**Kick-off: tracked underwater dredging robot**

Contractors who clean reservoirs and settling tanks want to clear silt without draining them or sending divers down. We will build a tethered electric crawler, steered by camera from the bank. Plan for 30 a year.

**Work**
- Clear at least 650 mm per pass and deliver 35 m³/h of slurry (up to 1.15 kg/l) ashore, through 50 m of hose and over a 3 m bank.
- Keep stones over 20 mm out of the slurry line. Ride over 60 mm rises in the bed.
- Some beds have a membrane liner: no metal may drag on it.
- Fresh water, 30 m deep, IP68.

**Driving**
- At least 2 km/h, and 30° slopes with 100 kg on deck.
- Bed pressure at most 13 kPa, laden and weighed in air.
- The stop button must hold it on the slope.
- The operator needs light and a picture, set before the dive up to 45° to either side and from level to 60° down.

**Size and handling**
- At most 890 mm wide, to pass a 900 mm square opening with the lamps up. At most 1,350 mm long without hose.
- 120 kg. Site cranes lift it by a sling whose shackles have 16 mm pins. If it dies, crews haul it back by its cable with up to 1,300 N.

**Connections**
- 380 V three-phase from a shore cabinet; 5.5 kW installed.
- 3-inch hose with EN 14420-7 cam couplings.

**Cost**
- At most €18,000 in parts and labour, with tooling spread over the first 30 machines.

**Making**
We have a general fabrication and machine shop: welding, lathes, mills, saws, a laser, a press brake and a printer for jigs. Firms nearby forge, cast, mould, cut gears, wind springs, coat metal and assemble electronics.

**Design reasoning**

## What the brief comes down to

Mass is the hard target, so I size everything for a machine that may come out at 135 kg, plus 100 kg on deck.

- **Slope:** 235 kg × 9.81 × sin 30° = 1.15 kN. Silt drag at 0.3 of the normal load adds 0.6 kN, so the tracks must pull 1.75 kN.
- **Bed pressure:** 2.3 kN at 13 kPa needs 0.177 m² of track.
- **Depth:** 3 bar outside every housing and shaft seal.
- **Lift:** the hose loses about 3.9 m at 35 m³/h (friction factor 0.025) and the bank adds 3 m. From 30 m down, slurry heavier than the water around it adds another 3.9 m. Together that is 10.8 m.

## Choices that set the layout

| Question | Taken | Rejected | Why it loses |
|---|---|---|---|
| Where the pump sits | on the robot | on shore | suction would need 12.4 m of water; the atmosphere gives 10.3 m |
| Track width | 130 mm | 100 mm | 2.3 kN / (2 × 0.782 × 0.1 m²) = 14.7 kPa |
| Track motor | sealed pod across the chassis | motor inside the sprocket | stator and windings take 120 mm and the gearbox 64 mm; the belt is 130 mm wide |
| Belt tension | roller at the apex of a triangular track | sliding front idler | the head hinges on the idler's axle line and would move with it |
| Loosening silt | bristle brush | steel auger | its flights would scrape the liner |
| Frame plates | 8 mm aluminium | stainless at equal mass | that is 2.7 mm thick and about nine times less stiff against the wheel axles |

A pod is about 360 mm long. Laid across, it costs only 172 mm of the robot's length. The tall opening lets the pump motor stand nearly upright above its volute, leaning 12°.

## Tracks that pull and hold

Each pod has a 1.1 kW, 1,500 r/min motor and a 20:1 planetary gearbox.

- **Speed:** 15 teeth × 38.1 mm × 75 r/min = 43 m/min, or 2.6 km/h.
- **Torque:** 7 N m × 20 × 0.8 = 112 N m. At the belt's 89.6 mm radius that is 1.25 kN a track, 2.5 kN for both, against 1.75 kN needed.
- **Jam:** the inverter stops at 160 N m, the gearbox's limit. The belt then pulls 1.8 kN, and the front idler carries up to twice that, 3.6 kN.
- **Holding:** spring-applied brakes give 4 × 20 = 80 N m, or 1.8 kN for both tracks, against 1.15 kN.

The sprocket is a bell over the pod's nose. This puts the belt's centre plane between the two 6205 output bearings, so the belt's pull is not overhung. Two seals with grease between them run on a hardened land, behind a V-ring.

The idler axle has a flange with four M8 screws on a welded doubler. With the side plate's help ignored, its 24.8 mm journal sees 3.6 kN × 32 mm / 1,497 mm³ = 77 MPa where it meets the collar; 316 yields near 205 MPa.

## A head that follows the bed

The width limit fixes the head: an 860 mm hood plus end plates and bearing caps makes 890 mm. Bearings and chain leave 750 mm for the brush, 10 mm more than the tracks span.

The head floats on two arms. Its stops let the brush sink 17 mm below a level bed and lift 68 mm above it. About 100 N rests on the brush in air, less under water. At a friction of 0.8 and 80 mm radius this takes 6.4 N m; a 12 N m gearmotor gives 11.5 N m through a 1:1 chain. At the 23 N m peak the chain pulls 1.25 kN and breaks at 9 kN.

Silt passes 36 holes of 16 mm into a full-width duct. At 44 m³/h that is 1.7 m/s through the holes.

## Pump and slurry line

A 3 kW, 2,850 r/min oil-filled motor gives 10 N m to a 118 mm open impeller. Its rim runs at 17.6 m/s, from which I estimate 44 m³/h at 11.5 m. A double face seal in its own oil chamber keeps slurry out, and a diaphragm holds the motor's oil at water pressure.

## Materials and processes at 30 a year

| Family | Material | Process | What it asks of the shape |
|---|---|---|---|
| Frame plates, hood, head arms, decks | aluminium 5052-H32 | laser, some folded | flat outlines, simple bends |
| Frame tubes | aluminium 6061-T6 | sawn, welded | square or bevelled ends |
| Pods, can, lids | aluminium 6061-T6 | turned, mostly anodised | round bodies, O-ring spigots |
| Pump body | aluminium A356 | sand cast, machined | draft, stock on four faces |
| Volute | cast iron | sand cast, milled | one core |
| Impeller | 42CrMo4 | sand cast, hardened | open vanes |
| Axles | stainless 316 | turned | threads in the ends |
| Output and pump shafts | stainless 420 | turned, ground | seats ground in one holding |
| Wheels; sprockets, rollers | HDPE; acetal | turned | lug pockets cut from the side |
| Cleats | TPU | injection moulded | cored foot |
| Slurry pipes | aluminium 6063-T6 | sawn, welded | bought elbows |

The cost aim decides the tooling. We need 3,480 cleats a year, so they get a mould. No more than 180 wheels and 60 sprockets are needed, so those are cut from rod.

## Bought parts

Motors, gearboxes, brakes, seals, modular belts, brush, chain, gearmotor, lamps, camera, couplings and hose are bought. IP68 alone names no depth, and 30 m is 3 bar, so the gearmotor, lamps, camera, underwater plugs and cable glands are ordered for 5 bar or more.

## Cables and hose

The tether is anchored to the rear cross tube and splits into a power leg and a signal leg. Both enter a junction can on four legs, whose other cables leave downwards. The pump has its own cable, held by a mesh grip on the hose bar. Both cables are strapped to the hose. The shore stop button also drops the 24 V rail, which closes the brakes.

## Building and servicing it

1. Weld the chassis; bolt in the tested pods.
2. Fit sprockets, axles, wheels and tensioners; close the belts and slide in the cleats.
3. Build the pump on the bench, fit it and add the discharge pipe.
4. Hinge on the head.
5. Add can, lamps and camera, then side plates and hose.

Four screws free the pump motor with its impeller, which draws out through a 120 mm pilot. A pod comes off sealed, with its cable unplugged.

## Check against the brief

The model below doesn't yet have the changes that this table calls for. The larger wheels with their gearboxes, the trimmed inner plates, the head's new position, width and rear edge, the HDPE edging, the mast's new place and the costing hold up its release; the mass and the bed pressure await the buyer's answer.

| Target | Verdict |
|---|---|
| 650 mm per pass | met: 750 mm |
| 35 m³/h over 50 m and 3 m | to be tested; at 30 m with the heaviest slurry only about 0.7 m of lift is left for fittings, whose losses must be summed first; if they are higher, the impeller and its pilot must grow |
| Stones over 20 mm | met: 16 mm holes |
| 60 mm rises | missed: the brush lifts 68 mm, but the skirt's clamp strip behind the hood touches a rise of more than about 54 mm, and the frame clears only 31 mm beside the tracks. Wheels and sprockets must grow by 30 mm in radius, to 20 teeth, which adds mass and length; with 25:1 gearboxes that gives 2.7 km/h, 2.3 kN of pull and 1.7 kN of brake hold. That lifts the inner plates to only 61 mm, so their rear ends must be cut back too. The head must sit 30 mm lower and further forward on its arms, and the hood's rear edge must end higher |
| No metal on the liner | missed on an uneven bed, where the bare metal edges of the head, inner plates and side plates can touch; on a level one the hood is about 9 mm clear at the lower stop, and the cleat screws sit 14 mm deep. Liner wear is to be tested. HDPE edging must cover the lower edges of inner plates, side plates, hood, end plates, bearing caps and clamp strip, and still clear a 60 mm rise |
| 30 m, IP68 | to be tested; the pods' and pump's shaft seals, the gearmotor, lamps, camera, plugs and cable glands are all ordered for 5 bar or more, against 3 bar at 30 m |
| 2 km/h | met: 2.6 km/h |
| 30° with 100 kg | pull met: 2.5 kN against 1.75 kN; grip to be tested: it must reach 1.75 / (2.3 × cos 30°) = 0.88 of the load on the bed, or the cleats must be reshaped |
| 13 kPa | to be confirmed by weighing: as a mean with the cleats sunk in 11.3 kPa, but 11.9 kPa with the 12 kg that the larger wheels add; on a hard bed only the cleat tips bear, 13.5 mm wide between their rounded edges, at 11.3 × 38.1 / 13.5 = 32 kPa. Question to the buyer: may the limit be taken as the mean, or must the cleats widen? |
| Hold on stop | brake torque met: 1.8 kN against 1.15 kN; grip to be tested, at 0.58 of the load |
| View | settings met: 60° each way, level to 78° down; picture missed in part: straight ahead, the pump blocks its centre beyond about 45° down. The mast must move ahead of the pump, on to the right half of the front cross tube; the view from there, and the light of the two 20 W lamps in stirred silt, have to be checked at every setting |
| 890 mm wide | not secured: 890 mm as drawn leaves nothing for the weldment's tolerance or the edging, so the hood must be narrowed |
| 900 mm opening | met: about 790 mm high, 820 mm on the larger wheels |
| 1,350 mm long | met: about 1,220 mm, 1,280 mm with the larger wheels |
| 120 kg | missed: about 135 kg estimated, with pump and the first 1.2 m of hose. The larger wheels add about 12 kg: 1 kg a wheel, 2.5 kg a sprocket and 1 kg of belt. Question to the buyer: as a crane lifts it, may it weigh about 147 kg? |
| Sling | met: four 18 mm eyes for the 16 mm pins; if two carry 147 kg, each sees 721 N / (16 × 8 mm²) = 6 MPa |
| Hauling at 1,300 N | to be tested; the rear cross tube sees 53 MPa in bending even if its ends are taken as hinged. A dead robot's brakes stay closed at 1.8 kN, so its tracks must slide; the pull for that must be worked out, and the brakes fed separately from shore if it passes 1,300 N |
| 380 V, 5.5 kW | met: motors total 5.4 kW |
| 3-inch coupling | met: 3 inch, EN 14420-7 |
| €18,000 | not costed: parts, labour and a thirtieth of the mould and casting patterns must be summed before release; a single injection mould, bought belts and parts cut from stock serve it |

The tracks have no encoders. That saves cores in the tether, but the operator must correct drift by camera.

design.py (build123d, millimetres) builds the pieces and their assembly, and ends with product, the parts list, where each made piece names the folder of its shop programs. Its other words: bodies: what moves as one, the first standing still; joins: how the copies of a body hold; joints: a tree, each at 0 in the pose drawn; stops: copies that meet at the end of a range; couples: gears, screws, belts and cables; cables: drawn only; order: each copy with the way it comes from, and how far; show: about six seconds of the product at work; digs: goes into the ground; carries: the load of its use; yearly: how many are made in a year; spec: the ratings, loads, sizes and flows of such a product; drives: what moves each axis; tools: tool points with their payload. Part 1 of 5:

FILE: design.py
"""Tracked underwater dredging robot. It drives toward -x; its left side is -y."""
import functools
import math

from build123d import *
from build123d.topology.shape_core import SkipClean


# ---------------------------------------------------------------- fits and standard sizes
SIDES = (-1, 1)  # left, right
PITCH = {3: 0.5, 4: 0.7, 5: 0.8, 6: 1, 8: 1.25, 10: 1.5, 12: 1.75}  # ISO coarse threads
CLEAR = {3: 3.4, 4: 4.5, 5: 5.5, 6: 6.6, 8: 9, 10: 11, 12: 13.5}  # ISO 273 clearance holes
FINE = 1.5  # pitch of gland and plug threads
SLIP = 0.06  # a spigot is this much under its bore
RUN = 0.2  # a journal is this much under its flooded plastic bore
SEAT = 0.01  # a shaft is this much over a bearing's bore, k5
SHRINK, STATOR_SHRINK = 0.06, 0.09  # interference of a rotor on its ground shaft, and of a stator in its warm aluminium housing
PIN_FIT = 0.03  # a dowel's hole is this much under it
CORD, GROOVE_W, GROOVE_DEPTH = 2.5, 3.4, 2  # O-rings, squeezed 20%
LEAD_IN, LEAD_ANGLE = 2.5, 30  # the funnel that eases an O-ring into a cast bore
B6203, B6204, B6205 = (17, 40, 12), (20, 47, 14), (25, 52, 15)  # bore, outside, width
GLANDS = {16: (6, 18, 21, 9), 20: (7, 24, 24, 13), 25: (8, 29, 27, 17)}  # thread length, spanner, height, cable
PORT_D, PORT_PITCH, PORT_DEPTH = 8, 1, 10  # for DIN 908 plugs

# ---------------------------------------------------------------- tracks; "_T" is a distance outward from the centre plane
TRACK_T, TRACK_W = 305, 130
LINKS, TEETH, BELT_THICK = 58, 15, 12  # modular belt of 1.5 inch pitch
LUG_W, LUG_H, LUG_BASE, LUG_TIP = 30, 11, 20, 8  # drive lugs under the belt
CLEAT_H, CLEAT_BASE, CLEAT_TIP, CLEAT_FLOOR, CLEAT_POCKET = 29, 23, 19, 10.2, 11
CLEAT_SEAT, CLEAT_FOOT, CLEAT_NECK = 4, 23, 18  # the dovetail that holds a cleat in its link
CLEAT_SHOULDER, CLEAT_SCREW_THREAD, CLEAT_SQUEEZE = 6, 7.5, 0.2
CLEAT_CORE, CLEAT_CORES_AT = (11, 14, 22), (15, 34, 53)  # pockets in its foot: width, length, depth
WHEEL_R, WHEEL_W, WHEEL_HUB, WHEEL_DISH, LUG_WAY, LUG_DEPTH = 83.6, 80, 60, 66, 32, 12
WHEEL_HOLES, WHEEL_HOLE_D, WHEEL_BUSH = (6, 88), 34, (25, 28, 30, 35, 1.5)  # bush: bore, outside, length, flange and its thickness
AXLE_Z = WHEEL_R + BELT_THICK + CLEAT_H - CLEAT_SEAT
IDLER_X, WHEEL_STEP, SPROCKET_X = -297, 252, 485
AXLES_X = [IDLER_X + k * WHEEL_STEP for k in range(3)]
AXLE_D, AXLE_COLLAR, END_FLOAT = 25, 32, 0.5
AXLE_PILOT, AXLE_WASHER, IDLER_FLANGE, IDLER_BOLTS = (20, 7), (13, 30, 6), (70, 7), (4, 52)
ROLLER_R, ROLLER_W, ROLLER_BORE, ROLLER_WASHER = 26, 120, 22, (9, 28, 3)
POCKET_D, POCKET_CIRCLE, POCKET_NECK = 25, 166, 11  # the sprocket's lug pockets, and the way for their cutter's neck

# ---------------------------------------------------------------- chassis
INNER_T, INNER_THICK, SIDE_T, SIDE_THICK = 216, 8, 376, 3
FRAME_T = INNER_T + INNER_THICK
PLATE_R, PLATE_Z, PLATE_TOP, PLATE_REAR_X, PLATE_CORNERS = 78, 123, 233, 458, (-172, 462)
INNER_TOP, INNER_REAR_R, EAR_X, EAR_TOP = 248, 90, (385, 480), 262
KNEE_TOP, KNEE_X = 280, (-34, 80)  # behind the jack bolt the plate rises, and is welded along the beam's upper corner too
WINDOWS = [(81, 112, 100), (285, 112, 80)]  # x, z, diameter
ANODE_AT, CLIP_AT = (-135, 85), (-165, 219)
LIFTING_EYES, LIFTING_EYE_D = [(-240, 192), (320, 205)], 18  # for the shackles of a four-leg sling, round the centre of mass
DOUBLER_R, DOUBLER_TIP_R, DOUBLER_THICK = 45, 21, 8
TUBE, TUBE_WALL = 30, 3
STRUT_T = INNER_T - TUBE / 2
PEAK, STRUT_ANGLE, FRONT_STRUT_L, REAR_STRUT_L, REAR_STRUT_OVER = (297, 474), 30, 465, 318, 18
BEAM_H, BEAM_TOP, BEAM_END, BEAM_MARK = 50, 284, 259, (9, 8)
CROSS_TUBES, ANCHOR_HOLE, SOCKET_HOLE = [(-290, 175), (365, 175)], 22, 16
CHANNEL_THICK, CHANNEL_BEND, CHANNEL_LEG = 5, 7, 22
CRADLE_FLAT, DECK_FLAT, DECK_Z = 196, 156, 185
ROLLER_AT, ARM_PIVOT = (-407, 83), (-311, 20)  # along the front strut from the peak, and above it
ARM_R, ARM_THICK, ARM_HEEL, JACK_H, JACK_L, PIVOT_BLOCK = 18, 20, 24, 30, 50, 40
PIVOT_HOLE = 12.5  # an M12 screw turns in it
ARM_L = math.dist(ROLLER_AT, ARM_PIVOT)

# ---------------------------------------------------------------- drive pod, stations outward from the centre plane
CASE_D, STATOR_D, ROTOR_D, AIR_GAP, WINDING_D, WINDING_L = 140, 120, 70, 0.4, 106, 20
CASE_BOLTS = (6, 131)  # count, circle
LID_THICK, SPIGOT_L = 7, 10
POD_END, BRAKE_FACE, POD_WALL, POD_STATOR, POD_STACK = 14, 62, 76, 98, 80
SHIELD_D, SHIELD_AT, SHIELD_THICK, SHIELD_BEARING = 122, 200, 12, 192
POD_WAIST, POD_EARTH = (130, 64, 204), (52, 140)  # diameter, from, to; radius, angle
POD_GLAND, POD_FLAT, POD_FLAT_L, LEAD_HOLE = 38, 2, 44, (-48, 10)
SOCKET_H, PLUG_TAIL, SOCKET_NOTCH = 15, 50, (86, 32)  # the notch in the inner plate lets the socket pass: reach, width
BRAKE_D, BRAKE_L, BRAKE_BOLTS = 87, 42.3, (3, 72)
MOTOR_END_D, MOTOR_SHAFT_D, MOTOR_COLLAR, MOTOR_SHAFT_ENDS = 14, 25, 28, (36, 233)
MOTOR_KEY, MOTOR_KEYS_AT = (5, 5, 16, 3), (47, 223)  # DIN 6885: width, height, length, depth in the shaft
REDUCER_AT, REDUCER_FACE, REDUCER_D, REDUCER_FLANGE, REDUCER_BOLTS, RATIO = 214, 278, 88, (112, 10), (6, 100), 20
NOSE_FLANGE, NOSE_BOLTS, NOSE_D, NOSE_STEP, NOSE_NECK, NOSE_END = (172, 12), (6, 158), 121, 298, 76, 343
OUTPUT_BEARINGS, OUTPUT_SEAL, OUTPUT_SEAL_AT, MUD_SEAL = (281, 306), (35, 52, 6), 323.5, (35, 62, 7)
GREASE_AT, V_RING = 332.4, (6.5, 8)  # the port of the grease chamber between the two seals; height and fitted width
OUTPUT_START, OUTPUT_KEY, OUTPUT_KEY_AT = 235, (8, 7, 40, 4), 257
HUB_AT, HUB_D, HUB_THICK, HUB_PILOT, HUB_BOLTS = 345, 100, 10, 40, (6, 80)
SPROCKET_START, SPROCKET_WEB, HUB_RING_THICK, RUBBING_D, RUBBING_GAP = 268, 9, 2, 124, 2
FLOOD_HOLES, FLOOD_D = (2, HUB_D), 3  # the sprocket's bell fills through them as the robot sinks, so that the V-ring bears no pressure

# ---------------------------------------------------------------- brush head; (u, w) from the brush axis, rearward and up
BRUSH_AT, HEAD_TILT, HEAD_RANGE = (-532, 99), 6, (-9, 12)
HEAD_ON_BED = -4.6  # new bristles meet a level bed
HEAD_T, END_THICK, HOOD_THICK, HOOD_TOP, HOOD_FRONT, HOOD_BEND = 430, 5, 4, 108, -52, 4
HOOD_LIP, HOOD_ROOF, HOOD_WALL = 16, 113, 159
DUCT_T, DUCT_H, DUCT_DEPTH, DUCT_THICK, DUCT_FOOT, DUCT_PORT = 385, 110, 21, 3, 20, 72  # the suction duct behind the wall
STRAINER_HOLES, STRAINER_PITCH, STRAINER_D = 36, 21, 16  # the pump's 44 m3/h pass them at 1.7 m/s, and the impeller passes 25 mm
END_OUTLINE = [(HOOD_FRONT, 35, -20), (-20, -27, 0), (38, -47, -10), (58, -37, -10), (105, -37, -3), (105, HOOD_TOP, -3), (HOOD_FRONT, HOOD_TOP, -2)]
END_HOLES = [(-38, 38, 8), (64, -24, 5)]
CAP_D, CAP_THICK, CAP_BOSS, CAP_SPIGOT, CAP_REACH, CAP_BOLTS = 84, 5, 36, 30, 16, (3, 64)
BRUSH_D, BRUSH_T, BRUSH_CORE, BRUSH_BORE, BRUSH_ROWS = 160, 375, 70, 60.4, 24
BRUSH_TUBE, BRUSH_TUBE_WALL = 60, 2
PLUG_D, PLUG_RIM, PLUG_L, PIN_D, PIN_T = 74, 5, 34, 5, 358
BRUSH_SHAFT_D, BRUSH_BUSH, BRUSH_KEY, BRUSH_KEY_T = 14, (14, 16, 17, 22, 1), (5, 5, 16, 3), 395
BRUSH_JOURNAL_L, BRUSH_TAPER_L = 20, 1  # the taper leads the sprocket from the journal on to its seat
CHAIN_T, CHAIN_PITCH, CHAIN_TEETH, CHAIN_LINKS, CHAIN_ROLLER, CHAIN_TOOTH_W = 404, 9.525, 12, 44, 6.35, 5.3  # ISO 606 06B-1
GEARMOTOR_U, GEARMOTOR_D, GEARMOTOR_L, GEARMOTOR_T = 27, 64, 210, 378
BED_U, BED_T, BED_THICK, BED_SCREWS = (-44, 82), (170, 390), 6, [(u, t) for u in (-30, 55) for t in (186, 374)]
BED_SHIM = 2  # one to four of these set the chain's centres from 0 to +6, which takes up 3% of wear; the clamps' slots trim between them
STRAPS_T, STRAP_W, STRAP_FOOT, STRAP_RISE, STRAP_HOLE, STRAP_TRAVEL = (215, 330), 25, 7, 34, 42, 12
BED_TOP = HOOD_TOP + BED_SHIM + BED_THICK
GEARMOTOR_W = BED_TOP + STRAP_RISE
CHAIN_SLOT = (19, 64, 22)  # middle, length, width
SKIRT_THICK, SKIRT_H, STRIP_W, STRIP_THICK, SKIRT_SCREWS = 3, 36, 16, 6, [-400, -270, -140, 140, 270, 400, -60, 60]
HEAD_ARM_THICK, HEAD_BOSS_R, HEAD_ARM_ROOT, HEAD_ARM_GAP, HEAD_STOP_R = 6, 30, (-45, 62), 7, 70
PIVOT_D, EYE_BUSH, HEAD_PLAY = 20, (20, 23, 7, 30, 1.5), 1  # the play a side takes up the two weldments' widths

# ---------------------------------------------------------------- pump, stations up its leaning axis from the cross
PUMP_AT, PUMP_LEAN = (-117, 378), 12
BODY_TOP, BODY_BOTTOM, BODY_FILLETS, PUMP_STATOR, PUMP_STACK = 129, -78, (12, 3), -25, 118
LID_BORE, OIL_WAYS, OIL_WAY, STATOR_DOG = 116, 4, (10, 4), (5.5, 4)  # above the stator's shoulder; grooves along its back, and the point that locks it
VENT_HOLE, BRANCH_VENT, SIDE_VENT, BLEED_R = 5, 51, 40, 46  # air leaves the top of each pocket by a hole, and the motor by the lid's high side
BRANCH_D, BRANCH_FACE, BRANCH_BORE, BAND_D, BAND_LIP, BAND_TAPER = 132, 100, 116, 156, 6, 4
BRANCH_POCKET, BRANCH_FLOOR, BRANCH_LEAD, BODY_EARTH = 110, 56, (-45, 12), (8, 30, 76)
SIDE_D, SIDE_FACE, SIDE_POCKET, SIDE_FLOOR, SIDE_BOLTS, OIL_PORT = 122, 84, 90, 58, (6, 107), (-32, 12)
DOME_STEPS = [(126, 24), (108, 38), (72, 50), (46, 58)]  # diameter, height
DOME_ROOM, DOME_STRIP_AT, DOME_EARTH = (98, 24), 26, (-8, 30)
CLAMP_ANGLES, CLAMP_ARC, CLAMP_LUG = (-25, -145, 95), 114, (16, 9, 16)
BELL_L, BELL_RIM, BELL_CONE, VENT_D, VENT_L, VENT_THREAD, DIAPHRAGM_GAP = 62, 8, (88, 50), 50, 32, 24, 1.55
FLUSH_PLUG, FLUSH_ANGLE = (10, 1, 8), 215  # DIN 906: thread, pitch, length
PUMP_SHAFT_D, PUMP_COLLAR, IMPELLER_BORE, IMPELLER_KEY = 32, 36, 19, (6, 6, 20, 3.5)
IMPELLER_KEYWAY = IMPELLER_BORE / 2 + 2.8  # DIN 6885
VOLUTE_TOP, VOLUTE_MID, VOLUTE_BOTTOM, VOLUTE_WALL, PASSAGE_R = -94, -135, -178, 6, 25
SPIRAL_R, SPIRAL_SHIFT, TONGUE_CUT, VOLUTE_PILOT = 100, 12.5, 42, 120  # motor and impeller draw out through the pilot
VOLUTE_SQUARE, VOLUTE_BOSS_R = 144, 11  # four screws hold them from outside
TONGUE_WEBS = [(70, 70, 20), (8, 50, 30)]  # length, width and half height of the iron between casing and diffuser
VOLUTE_EAR, VOLUTE_EAR_ANGLES, OUTLET_HIGH = (11, -6, 53), ((1, 20), (-1, 110), (-1, 235)), 90  # radius, foot and top; on the small and the large half
OUTLET_Y = -(SPIRAL_R + 2 * SPIRAL_SHIFT - PASSAGE_R)
OUTLET_X, OUTLET_FLANGE, OUTLET_THICK, OUTLET_BOLTS = 135, 136, 16, [(a, b) for a in (-51, 51) for b in (-24, 24)]
COVER_D, COVER_BORE, COVER_THICK, COVER_CIRCLE, COVER_ANGLES = 176, 140, 6, 158, (40, 90, 140, 220, 270, 320)
IMPELLER_D, IMPELLER_BACK, SHROUD, VANE_H, VANES, VANE_THICK, IMPELLER_HUB = 118, -125, 6, 28, 4, 7, (34, 26)
# At 2850 r/min it lifts 44 m3/h by 11.5 m, which is 50 m of hose and a bank of 3 m; in silt of 1.15 kg/l that takes 2.7 kW.
FACE_SEAL = (25, 40, 8, 32)  # double face seal: shaft, seats, their length, and the room between them
SEAT_NOSE, SEAT_CUP, SEAL_CAGE, CAGE_WINDOWS = (32, 2), (2, 1), (46, 1.2), (4, 16)  # diameter, length; wall, floor; diameter, wall; count, diameter
CHAMBER_D, CHAMBER_FLOOR, CARRIER_D, CARRIER_THICK, CARRIER_BOLTS, LOW_BEARING = 84, -103, 112, 6, (4, 100), -65  # the seal's oil chamber

# ---------------------------------------------------------------- slurry line
PIPE_D, PIPE_WALL = 80, 2.5
BORE = PIPE_D - 2 * PIPE_WALL
INLET_R, SUCTION_L, SPIGOT_REACH, SLEEVE_LAP, SLEEVE_WALL = 80, 110, 78, 35, 5
FLANGE_THICK, GASKET_THICK, GASKET_GAP = 6, 2, 1.7
OUTLET_L, RISER_R, RISER_ANGLE, RISER_L, U_ROD = 172, 120, 45, 100, 8
COUPLER_L, TAIL_L = 58, 48  # 3 inch cam coupling, EN 14420-7
HOSE_D, HOSE_BORE, HOSE_RIB, HOSE_PITCH = 86, 76, 1.5, 12
HOSE_RUN = [(50, 0), (60, -34), (380, -26), (700, 0)]
HOSE_STRAPS_AT, TETHER_D, PUMP_CABLE_D = (635, 1135), 16, 16
GRIP_Y, GRIP_STROP, GRIP_WIRE, GRIP_L, GRIP_FALL = -20, 80, 5, 120, 5  # the grip that anchors the pump's cable to the hose bar
CHAFE_D, CHAFE_ENDS, CHAFE_Z, CHAFE_TURN, CHAFE_FALL = 22, (-15, 115), 464, 10, 12  # its white sleeve, tied to a rod of the can
CABLE_CLIP, BRUSH_CLIP, CLIP_BAND, CLIP_FOOT = (16, 12, 5, 15.5), (8, 15, 6, 13), 2.3, 1.8  # P-clips: cable, width, screw, reach

# ---------------------------------------------------------------- junction can and mast
CAN_X, CAN_D, CAN_BORE, CAN_L, CAN_CAP_D, CAN_CAP_THICK, CAN_RODS = 160, 120, 110, 191, 152, 14, (6, 134)
LEG_D, LEG_L, DOME_D, DOME_H, CAN_RECESS, GLAND_THREAD = 18, 150, 100, 18, 8, 11
CAN_Z = DECK_Z + LEG_L + CAN_CAP_THICK
CAN_TOP = CAN_Z + CAN_L + CAN_CAP_THICK
CAN_GLAND_R, CAN_GLANDS, TOP_GLAND_X = 35, [(25, 0), (20, -64), (20, 64), (20, 143), (16, -143)], 30  # thread, angle
HANDLE_SPAN, HANDLE_POST, HANDLE_WALL, HANDLE_H, HANDLE_THICK = 68, 20, 5, 68, 10
TRAY_X, TRAY_THICK, TRAY_W, TRAY_NECK, TRAY_FOOT, TRAY_L, TRAY_SCREWS = -8, 3, 84, 30, 21, 168, (10, 8)
BOARD_W, BOARD_L, BOARD_THICK, BOARD_INSET, BOARD_Z, SPACER_L = 72, 120, 1.6, 4, 108, 6
STRIP_PITCH, STRIP_Z, PROBE_Z = 10, 104, 18
EARTH_WASHER = (4.3, 8, 0.8)  # toothed, as flattened; it bites into a spot that is kept bare of coating
CAN_EARTH_R, CAN_EARTHS = 44, [(-32, 148), (32, 212), (103, 0)]  # left pod, right pod, tether: angle, and the heading of its terminal
BOARD_PLUGS = {"lamps": -22.4, "camera": -11.2, "probe": 0, "brakes": 11.2, "supply": 22.4}  # along its lower edge
BOARD_TOP_PLUGS = {"video in": -19.5, "control": 0, "video out": 19.5}
MAST_X, MAST_PLATE_THICK, MAST_PLATE_W, MAST_BLOCK, MAST_BLOCK_H, MAST_SCREWS = 36, 8, 90, 60, 66, 23
POST_D, SPINDLE_D, TILT_H, TONGUE, TONGUE_R, HORN_H, STOP_PIN_R, STOP_PIN_D = 46, 25, 114, 26, 15, 24, 17.5, 6
MAST_SLEEVE_D, MAST_SLEEVE_L, THUMB_DROP = 42, 85, 18
PAN, PAN_RANGE, TILT = 33, 60, 43
TILT_DOWN = 78  # the yoke's lower stop, at which the camera still pans clear of the thumb screw
YOKE_THICK, YOKE_EAR, YOKE_NOTCH, YOKE_CORNER, RING_WALL, TILT_HOLE = 20, 11, 20, 3, 8, 8.1
LAMP_AT, LAMP_NECK, LAMP_D, LAMP_REACH, CAMERA_AT, CAMERA_D, CAMERA_REACH = (83, 70), 42, 72, 108, 60, 30, 134
LAMP_GLASS_D, SPLITTER_H = 52, 82


# ================================================================ sketches and patterns that many pieces use
def sin(a):
    return math.sin(math.radians(a))


def cos(a):
    return math.cos(math.radians(a))


def polar(r, a):
    return Vector(r * cos(a), r * sin(a))


def outline(*corners, plane=Plane.XY):
    """A closed outline. A corner's third value is its chamfer, or its radius if negative."""
    points, edges, ends = [Vector(c[0], c[1]) for c in corners], [], []
    for k, corner in enumerate(corners):
        here, size = points[k], corner[2] if len(corner) > 2 else 0
        back, on = (points[k - 1] - here).normalized(), (points[(k + 1) % len(points)] - here).normalized()
        half = math.acos(max(-1, min(1, back.dot(on)))) / 2
        cut = size if size >= 0 else -size / math.tan(half)
        ends.append((here + back * cut, here + on * cut))
        if size > 0:
            edges.append(Edge.make_line(*ends[-1]))
        elif size < 0:
            edges.append(Edge.make_three_point_arc(ends[-1][0], here + (back + on).normalized() * (size - size / math.sin(half)), ends[-1][1]))
    edges += [Edge.make_line(a[1], b[0]) for a, b in zip(ends, ends[1:] + ends[:1]) if (a[1] - b[0]).length > 1e-6]
    face = Face(Wire(edges))
    return plane * (face if face.normal_at().Z > 0 else -face)


def half_section(*corners):
    """Half the section of a round piece, as (radius, z) corners."""
    return outline(*corners, plane=Plane.XZ)


def spigot(d, root, tip):
    """Corners of a spigot for a bore d, from its root to its tip, with an O-ring groove and a lead-in."""
    r, way, mid = (d - SLIP) / 2, math.copysign(1, tip - root), (root + tip) / 2
    a, b, floor = mid - way * GROOVE_W / 2, mid + way * GROOVE_W / 2, d / 2 - GROOVE_DEPTH
    return [(r, root), (r, a), (floor, a), (floor, b), (r, b), (r, tip, 0.8)]


def tapped(d, depth):
    """A blind tapped hole from z = 0 down, with the drill's run-out under it."""
    core, drilled = (d - PITCH[d]) / 2, depth + 2 * PITCH[d]
    with BuildPart() as hole:
        revolve(half_section((0, 0), (d / 2, 0), (d / 2, -depth), (core, -depth), (core, -drilled), (0, -drilled - 0.6 * core)), Axis.Z)
    return hole.part


def port(depth):
    """A plug's fine thread from z = 0 down, and its tap drill on to depth."""
    r, core = PORT_D / 2, (PORT_D - PORT_PITCH) / 2
    with BuildPart() as hole:
        revolve(half_section((0, 0), (r, 0), (r, -PORT_DEPTH), (core, -PORT_DEPTH), (core, -depth), (0, -depth)), Axis.Z)
    return hole.part


LEAD_WIDTH = LEAD_IN * sin(LEAD_ANGLE) / cos(LEAD_ANGLE)


def lead_in(d):
    """The funnel at the mouth of a bore d, from z = 0 down."""
    with BuildPart() as funnel:
        revolve(half_section((0, 0), (d / 2 + LEAD_WIDTH, 0), (d / 2, -LEAD_IN), (0, -LEAD_IN)), Axis.Z)
    return funnel.part


def keyseat(key, d, z):
    """The floor of a DIN 6885 keyseat at z in a shaft d, on its +x side."""
    with BuildSketch(Plane((d / 2 - key[3], 0, z), x_dir=(0, 0, 1), z_dir=(1, 0, 0))) as seat:
        SlotOverall(key[2], key[0])
    return seat.sketch


def tangent(point, centre, r, side):
    """Where a line from point touches a circle."""
    to = Vector(point) - Vector(centre)
    return Vector(centre) + polar(r, math.degrees(math.atan2(to.Y, to.X) + side * math.acos(r / to.length)))


def legs(folds, thick, start):
    """The place of each flat of a bent sheet: x along it, z through it. folds: flat, (angle, radius), flat, ..."""
    places = [start]
    for flat, (angle, radius) in zip(folds[::2], folds[1::2]):
        centre = radius + thick if angle > 0 else -radius
        places.append(places[-1] * Pos(flat, 0, centre) * Rot(0, -angle, 0) * Pos(0, 0, -centre))
    return places


def folded(folds, thick, start):
    """The section of that sheet."""
    places, edges = legs(folds, thick, start), []
    for z in (0, thick):
        edges += [Edge.make_line((p * Pos(0, 0, z)).position, (p * Pos(flat, 0, z)).position) for p, flat in zip(places, folds[::2])]
        for p, q, flat, (angle, radius) in zip(places, places[1:], folds[::2], folds[1::2]):
            middle = legs([flat, (angle / 2, radius)], thick, p)[1]
            edges.append(Edge.make_three_point_arc(*((s * Pos(0, 0, z)).position for s in (p * Pos(flat, 0, 0), middle, q))))
    for end in (places[0], places[-1] * Pos(folds[-1], 0, 0)):
        edges.append(Edge.make_line(end.position, (end * Pos(0, 0, thick)).position))
    return Face(Wire(edges))


def ring(bolts, z, start=0):
    """Places on a bolt circle."""
    return [Pos(0, 0, z) * Pos(polar(bolts[1] / 2, start + k * 360 / bolts[0])) for k in range(bolts[0])]


def box_section(w, h):
    with BuildSketch(Plane.YZ) as section:
        RectangleRounded(w, h, 1)
        Rectangle(w - 2 * TUBE_WALL, h - 2 * TUBE_WALL, mode=Mode.SUBTRACT)
    return section.sketch


def pipe_section():
    with BuildSketch(Plane.YZ) as section:
        Circle(PIPE_D / 2)
        Circle(BORE / 2, mode=Mode.SUBTRACT)
    return section.sketch


# ================================================================ frames of the groups
UPRIGHT, FLIP, ALONG_X = Rot(90, 0, 0), Rot(180, 0, 0), Rot(0, 90, 0)
BASE = (Align.CENTER, Align.CENTER, Align.MIN)


def up(z):
    return Pos(0, 0, z)


def outward(side, x=0, z=0):
    """An axis across the robot, with its own z pointing out to that side."""
    return Pos(x, 0, z) * Rot(-90 * side, 0, 0)


def beside(side, t, thick):
    """Stands a flat piece upright on that side, its inner face at t."""
    return Pos(0, side * (t + thick / 2) + thick / 2, 0) * UPRIGHT


def xz(place):
    return place.position.X, place.position.Z


STRUT = Pos(PEAK[0], 0, PEAK[1]) * Rot(0, -STRUT_ANGLE, 0)
ROLLER_XZ, ARM_XZ = (xz(STRUT * Pos(along, 0, above)) for along, above in (ROLLER_AT, ARM_PIVOT))
PODS = [outward(side, SPROCKET_X, AXLE_Z) for side in SIDES]
HEAD = Pos(BRUSH_AT[0], 0, BRUSH_AT[1]) * Rot(0, HEAD_TILT, 0)
HOOD_FOLDS = [HOOD_LIP, (-90, HOOD_BEND), HOOD_ROOF, (HEAD_TILT - 90, HOOD_BEND), HOOD_WALL]
HOOD_START = Pos(HOOD_FRONT + HOOD_THICK, 0, HOOD_TOP - HOOD_THICK - HOOD_BEND - HOOD_LIP) * Rot(0, -90, 0)
WALL = legs(HOOD_FOLDS, HOOD_THICK, HOOD_START)[2]  # the hood's rear wall: x down it, z rearward
WALL_X = (HEAD * WALL * up(HOOD_THICK)).position.X
DUCT = HEAD * WALL * Pos(HOOD_WALL - DUCT_FOOT - DUCT_H / 2, 0, HOOD_THICK + DUCT_DEPTH)  # the middle of its back
DUCT_X, DUCT_Z = xz(DUCT)
PUMP = Pos(PUMP_AT[0], 0, PUMP_AT[1]) * Rot(0, -PUMP_LEAN, 0)
BRANCH = Rot(0, PUMP_LEAN - 90, 0)  # in the pump: z level and forward, x up
CRADLE_TOP = VOLUTE_BOTTOM - COVER_THICK
INLET = PUMP * up(CRADLE_TOP - CHANNEL_THICK)
SUCTION_X, SUCTION_Z = xz(INLET * Pos(-INLET_R, 0, -INLET_R))
OUTLET = PUMP * Pos(OUTLET_X, OUTLET_Y, VOLUTE_MID)
OUTLET_START = Pos((OUTLET * Pos(GASKET_GAP + FLANGE_THICK, 0, 0)).position)
RISER = OUTLET_START * Pos(OUTLET_L, 0, RISER_R) * Rot(0, -RISER_ANGLE, 0) * up(-RISER_R)
_strut = (RISER.inverse() * STRUT * Pos(TUBE / 2, 0, 0)).position  # the rear struts' centre line, seen from the riser
HOSE_BAR = RISER * Pos(_strut.X - (_strut.Z + (PIPE_D + TUBE) / 2) * math.tan(math.radians(RISER_ANGLE - STRUT_ANGLE)), 0, 0)
HOSE = RISER * Pos(RISER_L + COUPLER_L + 8, 0, 0)
CAN = Pos(CAN_X, 0, CAN_Z)
TRAY_FOLDS = [TRAY_FOOT, (90, TRAY_THICK), TRAY_L]
TRAY_START = Pos(TRAY_X + 2 * TRAY_THICK + TRAY_FOOT, 0, 0) * Rot(0, 0, 180)
TRAY = CAN * up(SPIGOT_L)
TRAY_FRONT = Plane((TRAY_X, 0, 0), x_dir=(0, -1, 0), z_dir=(-1, 0, 0)).location  # y up
TRAY_BACK = Plane((TRAY_X + TRAY_THICK, 0, 0), x_dir=(0, 0, 1), z_dir=(1, 0, 0)).location  # x up
BOARD_HOLES = [(a * (BOARD_W / 2 - BOARD_INSET), b * (BOARD_L / 2 - BOARD_INSET)) for a in SIDES for b in SIDES]
POST = Pos(MAST_X, 0, CAN_TOP + MAST_PLATE_THICK) * Rot(0, 0, PAN)
YOKE = POST * up(TILT_H) * Rot(0, -TILT, 0) * Plane((0, 0, 0), x_dir=(0, -1, 0), z_dir=(-1, 0, 0)).location  # z is the aim
BELT_WHEELS = [(Vector(SPROCKET_X, AXLE_Z), WHEEL_R), (Vector(ROLLER_XZ), ROLLER_R), (Vector(IDLER_X, AXLE_Z), WHEEL_R)]


# ================================================================ chassis
def make_side_plate():
    front, rear = (IDLER_X, PLATE_Z), (PLATE_REAR_X, PLATE_Z)
    nose, tail = ((x, PLATE_TOP) for x in PLATE_CORNERS)
    with BuildPart() as plate:
        with BuildSketch() as blank:
            with BuildLine():
                top = Polyline(tangent(nose, front, PLATE_R, 1), nose, tail, tangent(tail, rear, PLATE_R, -1))
                bottom = Line((IDLER_X, PLATE_Z - PLATE_R), (PLATE_REAR_X, PLATE_Z - PLATE_R))
                ThreePointArc(top @ 0, (IDLER_X - PLATE_R, PLATE_Z), bottom @ 0)
                ThreePointArc(top @ 1, (PLATE_REAR_X + PLATE_R, PLATE_Z), bottom @ 1)
            make_face()
            fillet(blank.vertices().group_by(Axis.Y)[-1], 20)
            with Locations(*[(x, AXLE_Z) for x in AXLES_X]):
                Circle(CLEAR[10] / 2, mode=Mode.SUBTRACT)
        extrude(amount=SIDE_THICK)
    return plate.part


POD_BOLTS = ring(NOSE_BOLTS, 0, 30)
IDLER_HOLES = [place.position for place in ring(IDLER_BOLTS, 0, 45)]
SMALL_HOLES = [CLIP_AT, (BEAM_END - BEAM_MARK[0], INNER_TOP - BEAM_MARK[1])]


def make_inner_plate():
    front, rear, low = (IDLER_X, PLATE_Z), (SPROCKET_X, AXLE_Z), PLATE_Z - PLATE_R
    shoulder, ear, heel = (PEAK[0] - (PEAK[1] - INNER_TOP) * cos(STRUT_ANGLE) / sin(STRUT_ANGLE) + 6, INNER_TOP), (EAR_X[1], EAR_TOP), (EAR_X[0], low)
    knee = [(KNEE_X[0], INNER_TOP), (KNEE_X[0], KNEE_TOP), (KNEE_X[1] - (KNEE_TOP - INNER_TOP), KNEE_TOP), (KNEE_X[1], INNER_TOP)]
    with BuildPart() as plate:
        with BuildSketch():
            with BuildLine():
                top = Polyline(tangent(shoulder, front, PLATE_R, 1), shoulder, *knee, (BEAM_END, INNER_TOP), (BEAM_END + 20, PLATE_TOP - 5), (EAR_X[0] - 20, PLATE_TOP - 5),
                               (EAR_X[0] + 20, EAR_TOP), ear, tangent(ear, rear, INNER_REAR_R, -1))
                bottom = Polyline((IDLER_X, low), heel, tangent(heel, rear, INNER_REAR_R, 1))
                ThreePointArc(top @ 0, (IDLER_X - PLATE_R, PLATE_Z), bottom @ 0)
                ThreePointArc(top @ 1, (SPROCKET_X + INNER_REAR_R, AXLE_Z), bottom @ 1)
            make_face()
            with Locations(rear):  # the drive pod passes through and bolts on
                Circle(CASE_D / 2 + 0.25, mode=Mode.SUBTRACT)
                RectangleRounded(*SOCKET_NOTCH, 4, align=(Align.MAX, Align.CENTER), mode=Mode.SUBTRACT)
                with Locations(*POD_BOLTS):
                    Circle(CLEAR[6] / 2, mode=Mode.SUBTRACT)
            holes = [(x, AXLE_Z, AXLE_PILOT[0]) for x in AXLES_X[1:]] + [(x, AXLE_Z, CLEAR[12]) for x in (IDLER_X, IDLER_X + HEAD_STOP_R)] + WINDOWS + [(*ANODE_AT, CLEAR[8])]
            holes += [(IDLER_X + p.X, AXLE_Z + p.Y, CLEAR[8]) for p in IDLER_HOLES] + [(*eye, LIFTING_EYE_D) for eye in LIFTING_EYES] + [(*hole, CLEAR[5]) for hole in SMALL_HOLES]
            for x, z, d in holes:
                with Locations((x, z)):
                    Circle(d / 2, mode=Mode.SUBTRACT)
        extrude(amount=INNER_THICK)
    return plate.part


def make_doubler():  # it leads the idler's load into the front cross tube
    tip = Vector(CROSS_TUBES[0]) - Vector(IDLER_X, AXLE_Z)
    way, flank = math.degrees(math.atan2(tip.Y, tip.X)), math.degrees(math.acos((DOUBLER_R - DOUBLER_TIP_R) / tip.length))
    with BuildPart() as doubler:
        with BuildSketch():
            with BuildLine():
                root = ThreePointArc(*(polar(DOUBLER_R, way + a) for a in (flank, 180, -flank)))
                end = ThreePointArc(*(tip + polar(DOUBLER_TIP_R, way + a) for a in (-flank, 0, flank)))
                Line(root @ 1, end @ 0)
                Line(end @ 1, root @ 0)
            make_face()
            Circle(AXLE_PILOT[0] / 2, mode=Mode.SUBTRACT)
            with Locations(*IDLER_HOLES):
                Circle(CLEAR[8] / 2, mode=Mode.SUBTRACT)
        extrude(amount=DOUBLER_THICK)
    return doubler.part


def make_cross_tube():
    with BuildPart() as tube:
        extrude(box_section(TUBE, TUBE), INNER_T, both=True)
        with Locations((-ANCHOR_HOLE, 0, 0), (ANCHOR_HOLE, 0, 0)):  # vents; on the rear tube they take the tether's anchor
            Hole(CLEAR[6] / 2)
            Cylinder(SOCKET_HOLE / 2, TUBE, align=(Align.CENTER, Align.CENTER, Align.MAX), mode=Mode.SUBTRACT)  # the nuts go inside, so that the tube isn't crushed
    return tube.part


def make_front_strut():
    with BuildPart() as strut:
        extrude(box_section(TUBE, TUBE), FRONT_STRUT_L)
    return strut.part


def make_rear_strut():
    with BuildPart() as strut:
        extrude(box_section(TUBE, TUBE), REAR_STRUT_L)
    return strut.part


BEAM_START = PEAK[0] - ((PEAK[1] - BEAM_TOP + BEAM_H / 2) * cos(STRUT_ANGLE) - TUBE) / sin(STRUT_ANGLE)


def make_deck_beam():
    with BuildPart() as beam:
        extrude(box_section(TUBE, BEAM_H), BEAM_END - BEAM_START)
        extrude(box_section(TUBE, BEAM_H), -BEAM_H)
        split(bisect_by=Plane((0, 0, 0), z_dir=(sin(STRUT_ANGLE), 0, -cos(STRUT_ANGLE))))  # lies under the front strut
    return beam.part


HOSE_BAR_HOLES = [OUTLET_Y + side * (PIPE_D + U_ROD) / 2 for side in SIDES] + [GRIP_Y]


def make_hose_bar():
    with BuildPart() as bar:
        extrude(box_section(TUBE, TUBE), INNER_T - TUBE, both=True)
        with Locations(*[(y, 0, 0) for y in HOSE_BAR_HOLES]):
            Hole(CLEAR[8] / 2)
    return bar.part


def channel(flat, leg=CHANNEL_LEG, thick=CHANNEL_THICK, bend=CHANNEL_BEND):
    """Folds, thickness and start of a channel with its top face on z = 0."""
    start = Pos(-flat / 2 - bend, 0, -thick - bend - leg) * Rot(0, -90, 0)
    return [leg, (-90, bend), flat, (-90, bend), leg], thick, start


COVER_HOLES = [polar(COVER_CIRCLE / 2, a) for a in COVER_ANGLES]
ROD_HOLES = [p.position for p in ring(CAN_RODS, 0, 30)]
LEG_HOLES = [p for p in ROD_HOLES if abs(p.X) > 1]


def make_pump_cradle():
    with BuildPart() as cradle:
        extrude(folded(*channel(CRADLE_FLAT)), INNER_T, both=True)
        Hole(BORE / 2)
        with Locations(*COVER_HOLES):
            Hole(CLEAR[6] / 2)
        with Locations((0, -150), (0, 150)):  # let the silt through
            Hole(45)
    return cradle.part


def make_can_deck():
    with BuildPart() as deck:
        extrude(folded(*channel(DECK_FLAT)), INNER_T, both=True)
        with Locations(*LEG_HOLES):
            Hole(CLEAR[8] / 2)
        with Locations((0, -140), (0, 140)):  # let the silt through
            Hole(40)
    return deck.part


def make_pivot_block():
    with BuildPart() as block:
        Box(PIVOT_BLOCK, TUBE, PIVOT_BLOCK, align=BASE)
        with Locations(up(ARM_PIVOT[1]) * UPRIGHT):
            Hole(PIVOT_HOLE / 2)
    return block.part


JACK_OFFSET = JACK_L / 2 - ARM_THICK / 2


def make_jack_block():
    with BuildPart() as block:
        Box(TUBE, JACK_L, JACK_H, align=BASE)
        with Locations((0, JACK_OFFSET, JACK_H)):
            Hole(10 / 2)  # M10
    return block.part


ARM_SLOPE = math.degrees(math.atan2(ROLLER_AT[1] - ARM_PIVOT[1], ARM_PIVOT[0] - ROLLER_AT[0]))


def make_tension_arm():
    with BuildPart() as arm:
        with BuildSketch():
            with Locations((ARM_L / 2, 0)):
                SlotCenterToCenter(ARM_L, 2 * ARM_R)
            with Locations(Pos(ARM_L, 0) * Rot(0, 0, ARM_SLOPE)):  # heel for the jack bolt
                add(outline((-ARM_R, 0), (ARM_R, 0), (ARM_R, ARM_HEEL, -6), (-ARM_R, ARM_HEEL)))
                add(outline((ARM_R, ARM_HEEL), (-ARM_R, ARM_HEEL, -6), (-3 * ARM_R, ARM_HEEL + 2 * ARM_R), (ARM_R, ARM_HEEL + 2 * ARM_R)), mode=Mode.SUBTRACT)  # room for its head
            Circle(12 / 2, mode=Mode.SUBTRACT)  # M12
            with Locations((ARM_L, 0)):
                Circle(ROLLER_BORE / 2, mode=Mode.SUBTRACT)
        extrude(amount=ARM_THICK)
    return arm.part


# ================================================================ tracks
def belt_wraps():
    """Each wheel with the angles at which the belt meets and leaves it."""
    leaves = []
    for (a, ra), (b, rb) in zip(BELT_WHEELS, BELT_WHEELS[1:] + BELT_WHEELS[:1]):
        leaves.append(math.degrees(math.atan2((b - a).Y, (b - a).X) - math.acos((ra - rb) / (b - a).length)))
    return [(centre, r, leaves[k - 1], leaves[k - 1] + (leaves[k] - leaves[k - 1]) % 360) for k, (centre, r) in enumerate(BELT_WHEELS)]


def belt_line(lift):
    """The line that runs round the wheels, lift above their rims."""
    arcs = [Edge.make_three_point_arc(*(centre + polar(r + lift, a) for a in (meet, (meet + leave) / 2, leave))) for centre, r, meet, leave in belt_wraps()]
    return [edge for a, b in zip(arcs, arcs[1:] + arcs[:1]) for edge in (a, Edge.make_line(a @ 1, b @ 0))]


@functools.cache
def belt_places(shift=0.0):
    """The middle of each link, y pointing out of the loop; shift 0.5 gives the hinges."""
    line, places = belt_line(BELT_THICK / 2), []
    length, first = sum(edge.length for edge in line), math.radians(-belt_wraps()[0][2] % 360) * (WHEEL_R + BELT_THICK / 2)
    for k in range(LINKS):
        s = (first + (k + shift) * length / LINKS) % length
        for edge in line:
            if s <= edge.length:
                way = edge % (s / edge.length)
                places.append(Location(edge @ (s / edge.length), (0, 0, math.degrees(math.atan2(-way.Y, -way.X)))))
                break
            s -= edge.length
    return places


CLEAT_PLACES = [place * Pos(0, BELT_THICK / 2 - CLEAT_SEAT) * Rot(-90, 0, 0) for place in belt_places()]
CLEAT_THREAD = 10


def make_track_belt():
    half, seat = BELT_THICK / 2, [(CLEAT_FOOT / 2 + 0.2, 0), (CLEAT_NECK / 2 + 0.2, CLEAT_SEAT), (CLEAT_NECK / 2 + 0.2, CLEAT_SEAT + 1)]
    with BuildSketch() as band:
        add(Face(Wire(belt_line(BELT_THICK)), [Wire(belt_line(0))]))
        with Locations(*[place * Pos(0, half - CLEAT_SEAT) for place in belt_places()]):  # dovetails for the cleats
            add(outline(*seat, *[(-x, y) for x, y in seat[::-1]]), mode=Mode.SUBTRACT)
        with Locations(*[place * Pos(0, side * (half + 0.5)) for place in belt_places(0.5) for side in SIDES]):  # hinge gaps
            Circle(3, mode=Mode.SUBTRACT)
    lug = outline((-LUG_BASE / 2, 1 - half), (-LUG_TIP / 2, -half - LUG_H), (LUG_TIP / 2, -half - LUG_H), (LUG_BASE / 2, 1 - half))
    with SkipClean(), BuildPart() as belt:
        extrude(up(-TRACK_W / 2) * band.sketch, TRACK_W, (0, 0, 1), clean=False)
        extrude([place * up(-LUG_W / 2) * lug for place in belt_places()], LUG_W, clean=False)
        with Locations(*[place * up(side * TRACK_W / 2) for place in belt_places(0.5) for side in SIDES]):  # ends of the hinge rods
            Cylinder(2.4, 5, mode=Mode.SUBTRACT)
        with Locations(*CLEAT_PLACES):  # M5 inserts
            Cylinder(2.5, 2 * CLEAT_THREAD, mode=Mode.SUBTRACT)
    return belt.part


def cleat_cores():
    wide, long, deep = CLEAT_CORE
    with BuildPart() as core:
        for z, draft in ((0, 0), (deep, deep * sin(2))):
            with BuildSketch(Plane.XY.offset(z)):
                RectangleRounded(wide - 2 * draft, long - 2 * draft, 3 - draft)
        loft()
    return [Pos(0, side * y) * core.part for side in SIDES for y in CLEAT_CORES_AT]


def make_cleat():  # polyurethane of 60 Shore D; the dovetail carries the pull, and the screw keeps it from sliding out
    half = [(CLEAT_FOOT / 2, 0), (CLEAT_NECK / 2, CLEAT_SEAT), (CLEAT_BASE / 2, CLEAT_SEAT), (CLEAT_TIP / 2, CLEAT_H, -3)]
    with BuildPart() as cleat:
        extrude(outline(*half, *[(-c[0], *c[1:]) for c in half[::-1]], plane=Plane.XZ), TRACK_W / 2, both=True)
        with Locations((0, 0, CLEAT_H)):
            CounterBoreHole(CLEAR[CLEAT_SHOULDER] / 2, CLEAT_POCKET / 2, CLEAT_H - CLEAT_FLOOR)
        add(cleat_cores(), mode=Mode.SUBTRACT)
    return cleat.part


def make_road_wheel():
    half = [(WHEEL_BUSH[1] / 2, WHEEL_HUB / 2, 1), (WHEEL_DISH, WHEEL_HUB / 2), (WHEEL_R - 6, WHEEL_W / 2), (WHEEL_R, WHEEL_W / 2, 2), (WHEEL_R, LUG_WAY / 2), (WHEEL_R - LUG_DEPTH, LUG_WAY / 2)]
    with BuildPart() as wheel:
        revolve(half_section(*half, *[(c[0], -c[1], *c[2:]) for c in half[::-1]]), Axis.Z)
        with Locations(*ring(WHEEL_HOLES, 0)):
            Hole(WHEEL_HOLE_D / 2)
    return wheel.part


WHEEL_ENDS = [TRACK_T + side * (WHEEL_HUB / 2 + WHEEL_BUSH[4] + END_FLOAT) for side in SIDES]
IDLER_T = FRAME_T + DOUBLER_THICK


def plain_axle(face, *root):
    """An axle that stands on its pilot at face; root: the corners between pilot and collar."""
    r, pilot, start = (AXLE_D - RUN) / 2, (AXLE_PILOT[0] - SLIP) / 2, face - AXLE_PILOT[1]
    with BuildPart() as axle:
        revolve(half_section((0, start), (pilot, start, 0.8), (pilot, face), *root, (AXLE_COLLAR / 2, WHEEL_ENDS[0], 0.5), (r, WHEEL_ENDS[0]), (r, SIDE_T, 1), (0, SIDE_T)), Axis.Z)
        with Locations(up(SIDE_T)):
            add(tapped(10, 19), mode=Mode.SUBTRACT)
        with Locations(up(start) * FLIP):
            add(tapped(12, 26), mode=Mode.SUBTRACT)
    return axle.part


def make_wheel_axle():
    return plain_axle(FRAME_T, (AXLE_COLLAR / 2, FRAME_T, 0.5))


def make_idler_axle():  # it takes twice the belt's pull, 3.6 kN when the track jams
    rim, back = IDLER_FLANGE[0] / 2, IDLER_T + IDLER_FLANGE[1]
    with BuildPart() as axle:
        add(plain_axle(IDLER_T, (rim, IDLER_T, 0.5), (rim, back, 0.5), (AXLE_COLLAR / 2, back, -2)))
        with Locations(*[up(back) * Pos(p) for p in IDLER_HOLES]):
            Hole(CLEAR[8] / 2)
    return axle.part


def make_axle_spacer():
    with BuildPart() as spacer:
        with BuildSketch():
            Circle(AXLE_COLLAR / 2)
            Circle(AXLE_D / 2, mode=Mode.SUBTRACT)
        extrude(amount=SIDE_T - WHEEL_ENDS[1])
    return spacer.part


def make_apex_roller():
    half = [(ROLLER_BORE / 2, ROLLER_W / 2, 1), (ROLLER_R, ROLLER_W / 2, 2), (ROLLER_R, LUG_WAY / 2), (ROLLER_R - LUG_DEPTH, LUG_WAY / 2)]
    with BuildPart() as roller:
        revolve(half_section(*half, *[(c[0], -c[1], *c[2:]) for c in half[::-1]]), Axis.Z)
    return roller.part


ROLLER_ENDS = (TRACK_T - ROLLER_W / 2 - END_FLOAT, TRACK_T + ROLLER_W / 2 + END_FLOAT)
ROLLER_AXLE_START = INNER_T + 1  # it ends inside the thinnest plate, so that its washer clamps the arm


def make_roller_axle():
    r, pilot, collar = (ROLLER_BORE - RUN) / 2, (ROLLER_BORE - SLIP) / 2, INNER_T + ARM_THICK
    with BuildPart() as axle:
        revolve(half_section((0, ROLLER_AXLE_START), (pilot, ROLLER_AXLE_START, 1), (pilot, collar), (AXLE_COLLAR / 2, collar, 0.5), (AXLE_COLLAR / 2, ROLLER_ENDS[0], 0.5), (r, ROLLER_ENDS[0]),
                             (r, ROLLER_ENDS[1], 1), (0, ROLLER_ENDS[1])), Axis.Z)
        with Locations(up(ROLLER_ENDS[1]), up(ROLLER_AXLE_START) * FLIP):
            add(tapped(8, 20), mode=Mode.SUBTRACT)
    return axle.part


SPROCKET_FACE, RUBBING_END = HUB_AT + HUB_THICK + SPROCKET_WEB, SIDE_T - RUBBING_GAP
LUG_WALLS = [TRACK_T + side * LUG_WAY / 2 for side in SIDES]
FLOOD_PLACES = ring(FLOOD_HOLES, SPROCKET_FACE, 180 / HUB_BOLTS[0])


def make_sprocket():  # the pockets guide the lugs both ways, and the collar keeps a bent side plate off the screws
    bell, room, web = NOSE_D / 2 + 2, HUB_D / 2 + 2, HUB_AT + HUB_THICK
    with BuildPart() as sprocket:
        revolve(half_section((bell, SPROCKET_START, 1), (WHEEL_R, SPROCKET_START), (WHEEL_R, SPROCKET_FACE, 2), (RUBBING_D / 2, SPROCKET_FACE), (RUBBING_D / 2, RUBBING_END, 1), (room, RUBBING_END, 1),
                             (room, SPROCKET_FACE), (HUB_PILOT / 2, SPROCKET_FACE), (HUB_PILOT / 2, web, 1), (room, web), (room, NOSE_STEP + 4), (bell, NOSE_STEP + 4)), Axis.Z)
        for d, start in ((POCKET_D, LUG_WALLS[0]), (POCKET_NECK, SPROCKET_START)):
            with BuildSketch(Plane.XY.offset(start)):
                with PolarLocations(POCKET_CIRCLE / 2 + 5, TEETH):
                    SlotCenterToCenter(10, d)
            extrude(amount=LUG_WALLS[1] - start, mode=Mode.SUBTRACT)
        with Locations(*ring(HUB_BOLTS, SPROCKET_FACE)):
            Hole(CLEAR[8] / 2, SPROCKET_WEB)
        with Locations(*FLOOD_PLACES):
            Hole(FLOOD_D / 2, SPROCKET_WEB)
    return sprocket.part


def make_hub_ring():
    with BuildPart() as hub_ring:
        with BuildSketch():
            Circle(HUB_D / 2)
            Circle(HUB_BOLTS[1] / 2 - 12, mode=Mode.SUBTRACT)
            with PolarLocations(HUB_BOLTS[1] / 2, HUB_BOLTS[0]):
                Circle(CLEAR[8] / 2, mode=Mode.SUBTRACT)
        extrude(amount=HUB_RING_THICK)
    return hub_ring.part


# ================================================================ drive pods
POD_GLAND_AT = Pos(POD_FLAT - CASE_D / 2, 0, POD_GLAND) * Rot(0, -90, 0)
POD_EARTH_AT = Rot(0, 0, POD_EARTH[1]) * Pos(POD_EARTH[0], 0, BRAKE_FACE) * Rot(0, 0, 90) * FLIP
NOSE_FACE = FRAME_T + NOSE_FLANGE[1]
NOSE_TIP = SHIELD_AT + SHIELD_THICK


def make_motor_housing():
    r, bore, seat, waist = CASE_D / 2, STATOR_D / 2, B6203[1] / 2, POD_WAIST[0] / 2
    with BuildPart() as housing:
        revolve(half_section((bore, POD_END, 1), (r, POD_END, 0.5), (r, POD_WAIST[1]), (waist, POD_WAIST[1]), (waist, POD_WAIST[2]), (r, POD_WAIST[2]),
                             (r, FRAME_T, 0.5), (SHIELD_D / 2, FRAME_T, 1), (SHIELD_D / 2, SHIELD_AT), (bore, SHIELD_AT, 0.4), (bore, POD_STATOR),
                             (bore - 3, POD_STATOR), (bore - 3, POD_WALL), (seat, POD_WALL, 0.5), (seat, POD_WALL - B6203[2] - 0.3), (seat - 4, POD_WALL - B6203[2] - 0.3),
                             (seat - 4, BRAKE_FACE), (bore, BRAKE_FACE)), Axis.Z)
        with Locations(*ring(CASE_BOLTS, FRAME_T, 30), *[p * FLIP for p in ring(CASE_BOLTS, POD_END, 30)]):
            add(tapped(5, 13), mode=Mode.SUBTRACT)
        with Locations(*ring(BRAKE_BOLTS, POD_WALL)):
            Hole(4 / 2, POD_WALL - BRAKE_FACE)
        with Locations((LEAD_HOLE[0], 0, POD_WALL)):
            Hole(LEAD_HOLE[1] / 2, POD_WALL - BRAKE_FACE)
        with Locations(POD_EARTH_AT):
            add(tapped(4, 8), mode=Mode.SUBTRACT)
        with Locations(POD_GLAND_AT):  # M20 x 1.5 socket on a flat
            Box(POD_FLAT_L, 50, 5, align=BASE, mode=Mode.SUBTRACT)
            Hole(20 / 2, 12)
    return housing.part

def make_pod_lid():
    with BuildPart() as lid:
        revolve(half_section((0, -LID_THICK), (CASE_D / 2, -LID_THICK, 0.5), (CASE_D / 2, 0), *spigot(STATOR_D, 0, SPIGOT_L), (STATOR_D / 2 - 7, SPIGOT_L), (STATOR_D / 2 - 7, 0), (0, 0)), Axis.Z)
        with Locations(*ring(CASE_BOLTS, 0, 30)):
            Hole(CLEAR[5] / 2)
    return lid.part


def make_end_shield():
    r, seat, floor = (SHIELD_D - SLIP) / 2, B6204[1] / 2, SHIELD_BEARING + B6204[2]
    with BuildPart() as shield:
        revolve(half_section((seat, SHIELD_BEARING, 0.5), (seat + 7, SHIELD_BEARING, 1), (seat + 7, SHIELD_AT), (r, SHIELD_AT, 0.3), (r, NOSE_TIP, 0.5), (seat - 4, NOSE_TIP),
                             (seat - 4, floor), (seat, floor)), Axis.Z)
    return shield.part


def make_motor_shaft():
    end, rear, front, core = MOTOR_END_D / 2, (B6203[0] + SEAT) / 2, (B6204[0] + SEAT) / 2, (MOTOR_SHAFT_D + SHRINK) / 2
    (a, b), neck, collar = MOTOR_SHAFT_ENDS, SHIELD_BEARING + B6204[2] + 1, MOTOR_COLLAR / 2
    with BuildPart() as shaft:
        revolve(half_section((0, a), (end, a, 0.5), (end, BRAKE_FACE), (rear, BRAKE_FACE, 0.5), (rear, POD_WALL), (11, POD_WALL), (11, POD_STATOR - 6), (core, POD_STATOR - 6, 0.8),
                             (core, POD_STATOR + POD_STACK), (collar, POD_STATOR + POD_STACK), (collar, SHIELD_BEARING), (front, SHIELD_BEARING), (front, neck, 0.5), (end, neck),
                             (end, b, 0.5), (0, b)), Axis.Z)
        for z in MOTOR_KEYS_AT:
            extrude(keyseat(MOTOR_KEY, MOTOR_END_D, z), MOTOR_KEY[1], mode=Mode.SUBTRACT)
    return shaft.part


BORE_CLIP_AT, MUD_SEAL_AT = OUTPUT_BEARINGS[1] + B6205[2], NOSE_END - MUD_SEAL[2]
GREASE_PORT = Pos(NOSE_NECK / 2, 0, GREASE_AT) * ALONG_X


def make_drive_nose():
    seat, room, flange = B6205[1] / 2, REDUCER_FLANGE[0] / 2, NOSE_FLANGE[0] / 2
    with BuildPart() as nose:
        revolve(half_section((room, NOSE_TIP, 0.8), *spigot(SHIELD_D, FRAME_T, NOSE_TIP)[::-1], (flange, FRAME_T, 0.5), (flange, NOSE_FACE, 0.5), (NOSE_D / 2, NOSE_FACE),
                             (NOSE_D / 2, NOSE_STEP, 2), (NOSE_NECK / 2, NOSE_STEP, -3), (NOSE_NECK / 2, NOSE_END, 1), (MUD_SEAL[1] / 2, NOSE_END, 1), (MUD_SEAL[1] / 2, MUD_SEAL_AT), (seat, MUD_SEAL_AT, 0.8),
                             (seat, BORE_CLIP_AT + 2.15), (27.5, BORE_CLIP_AT + 2.15), (27.5, BORE_CLIP_AT), (seat, BORE_CLIP_AT),  # DIN 472 groove
                             (seat, OUTPUT_BEARINGS[0]), (seat - 3, OUTPUT_BEARINGS[0]), (seat - 3, REDUCER_FACE), (room, REDUCER_FACE)), Axis.Z)
        with Locations(*ring(CASE_BOLTS, NOSE_FACE, 30)):
            Hole(CLEAR[5] / 2, NOSE_FLANGE[1])
        with Locations(*[up(NOSE_FACE) * bolt for bolt in POD_BOLTS]):
            Hole(6 / 2, NOSE_FLANGE[1])
        with Locations(GREASE_PORT):
            Hole(5 / 2, NOSE_NECK / 2 - seat + 1)  # M5
        with Locations(*[p * FLIP for p in ring(REDUCER_BOLTS, REDUCER_FACE)]):
            add(tapped(6, 12), mode=Mode.SUBTRACT)
    return nose.part


SEAL_LEAD = [(OUTPUT_SEAL[0] / 2 - 1.5, BORE_CLIP_AT), (OUTPUT_SEAL[0] / 2, OUTPUT_SEAL_AT - 0.5)]  # the cone that eases the lips on


def make_output_shaft():  # the land under the seals is hardened to 52 HRC and plunge ground
    r, land, face, clip = (B6205[0] + SEAT) / 2, OUTPUT_SEAL[0] / 2, HUB_AT + HUB_THICK, OUTPUT_BEARINGS[0]
    with BuildPart() as shaft:
        revolve(half_section((0, OUTPUT_START), (r, OUTPUT_START, 1), (r, clip - 1.3), (11.95, clip - 1.3), (11.95, clip), (r, clip),  # DIN 471 groove
                             (r, BORE_CLIP_AT), *SEAL_LEAD, (land, HUB_AT - 1), (land + 1, HUB_AT), (HUB_D / 2, HUB_AT, 0.5), (HUB_D / 2, face, 0.5),
                             ((HUB_PILOT - SLIP) / 2, face), ((HUB_PILOT - SLIP) / 2, face + 8, 1), (0, face + 8)), Axis.Z)
        extrude(keyseat(OUTPUT_KEY, B6205[0], OUTPUT_KEY_AT), OUTPUT_KEY[1], mode=Mode.SUBTRACT)
        with Locations(*ring(HUB_BOLTS, face)):
            Hole(8 / 2, HUB_THICK)
    return shaft.part


BEARING_GAP = OUTPUT_BEARINGS[1] - OUTPUT_BEARINGS[0] - B6205[2]


def make_outer_spacer():
    with BuildPart() as spacer:
        revolve(half_section((22.5, 0), (B6205[1] / 2 - 0.1, 0, 0.4), (B6205[1] / 2 - 0.1, BEARING_GAP, 0.4), (22.5, BEARING_GAP)), Axis.Z)
    return spacer.part


def make_inner_spacer():
    with BuildPart() as spacer:
        revolve(half_section((B6205[0] / 2 + 0.1, 0, 0.4), (16, 0), (16, BEARING_GAP), (B6205[0] / 2 + 0.1, BEARING_GAP, 0.4)), Axis.Z)
    return spacer.part


# ================================================================ brush head
SKIRT_ROW, STRAINER_ROW = HOOD_WALL - STRIP_W / 2, HOOD_WALL - DUCT_FOOT - DUCT_THICK - STRAINER_D / 2 - 1
DUCT_FOLDS = channel(DUCT_H - 4 * DUCT_THICK, DUCT_DEPTH - 2 * DUCT_THICK, DUCT_THICK, DUCT_THICK)
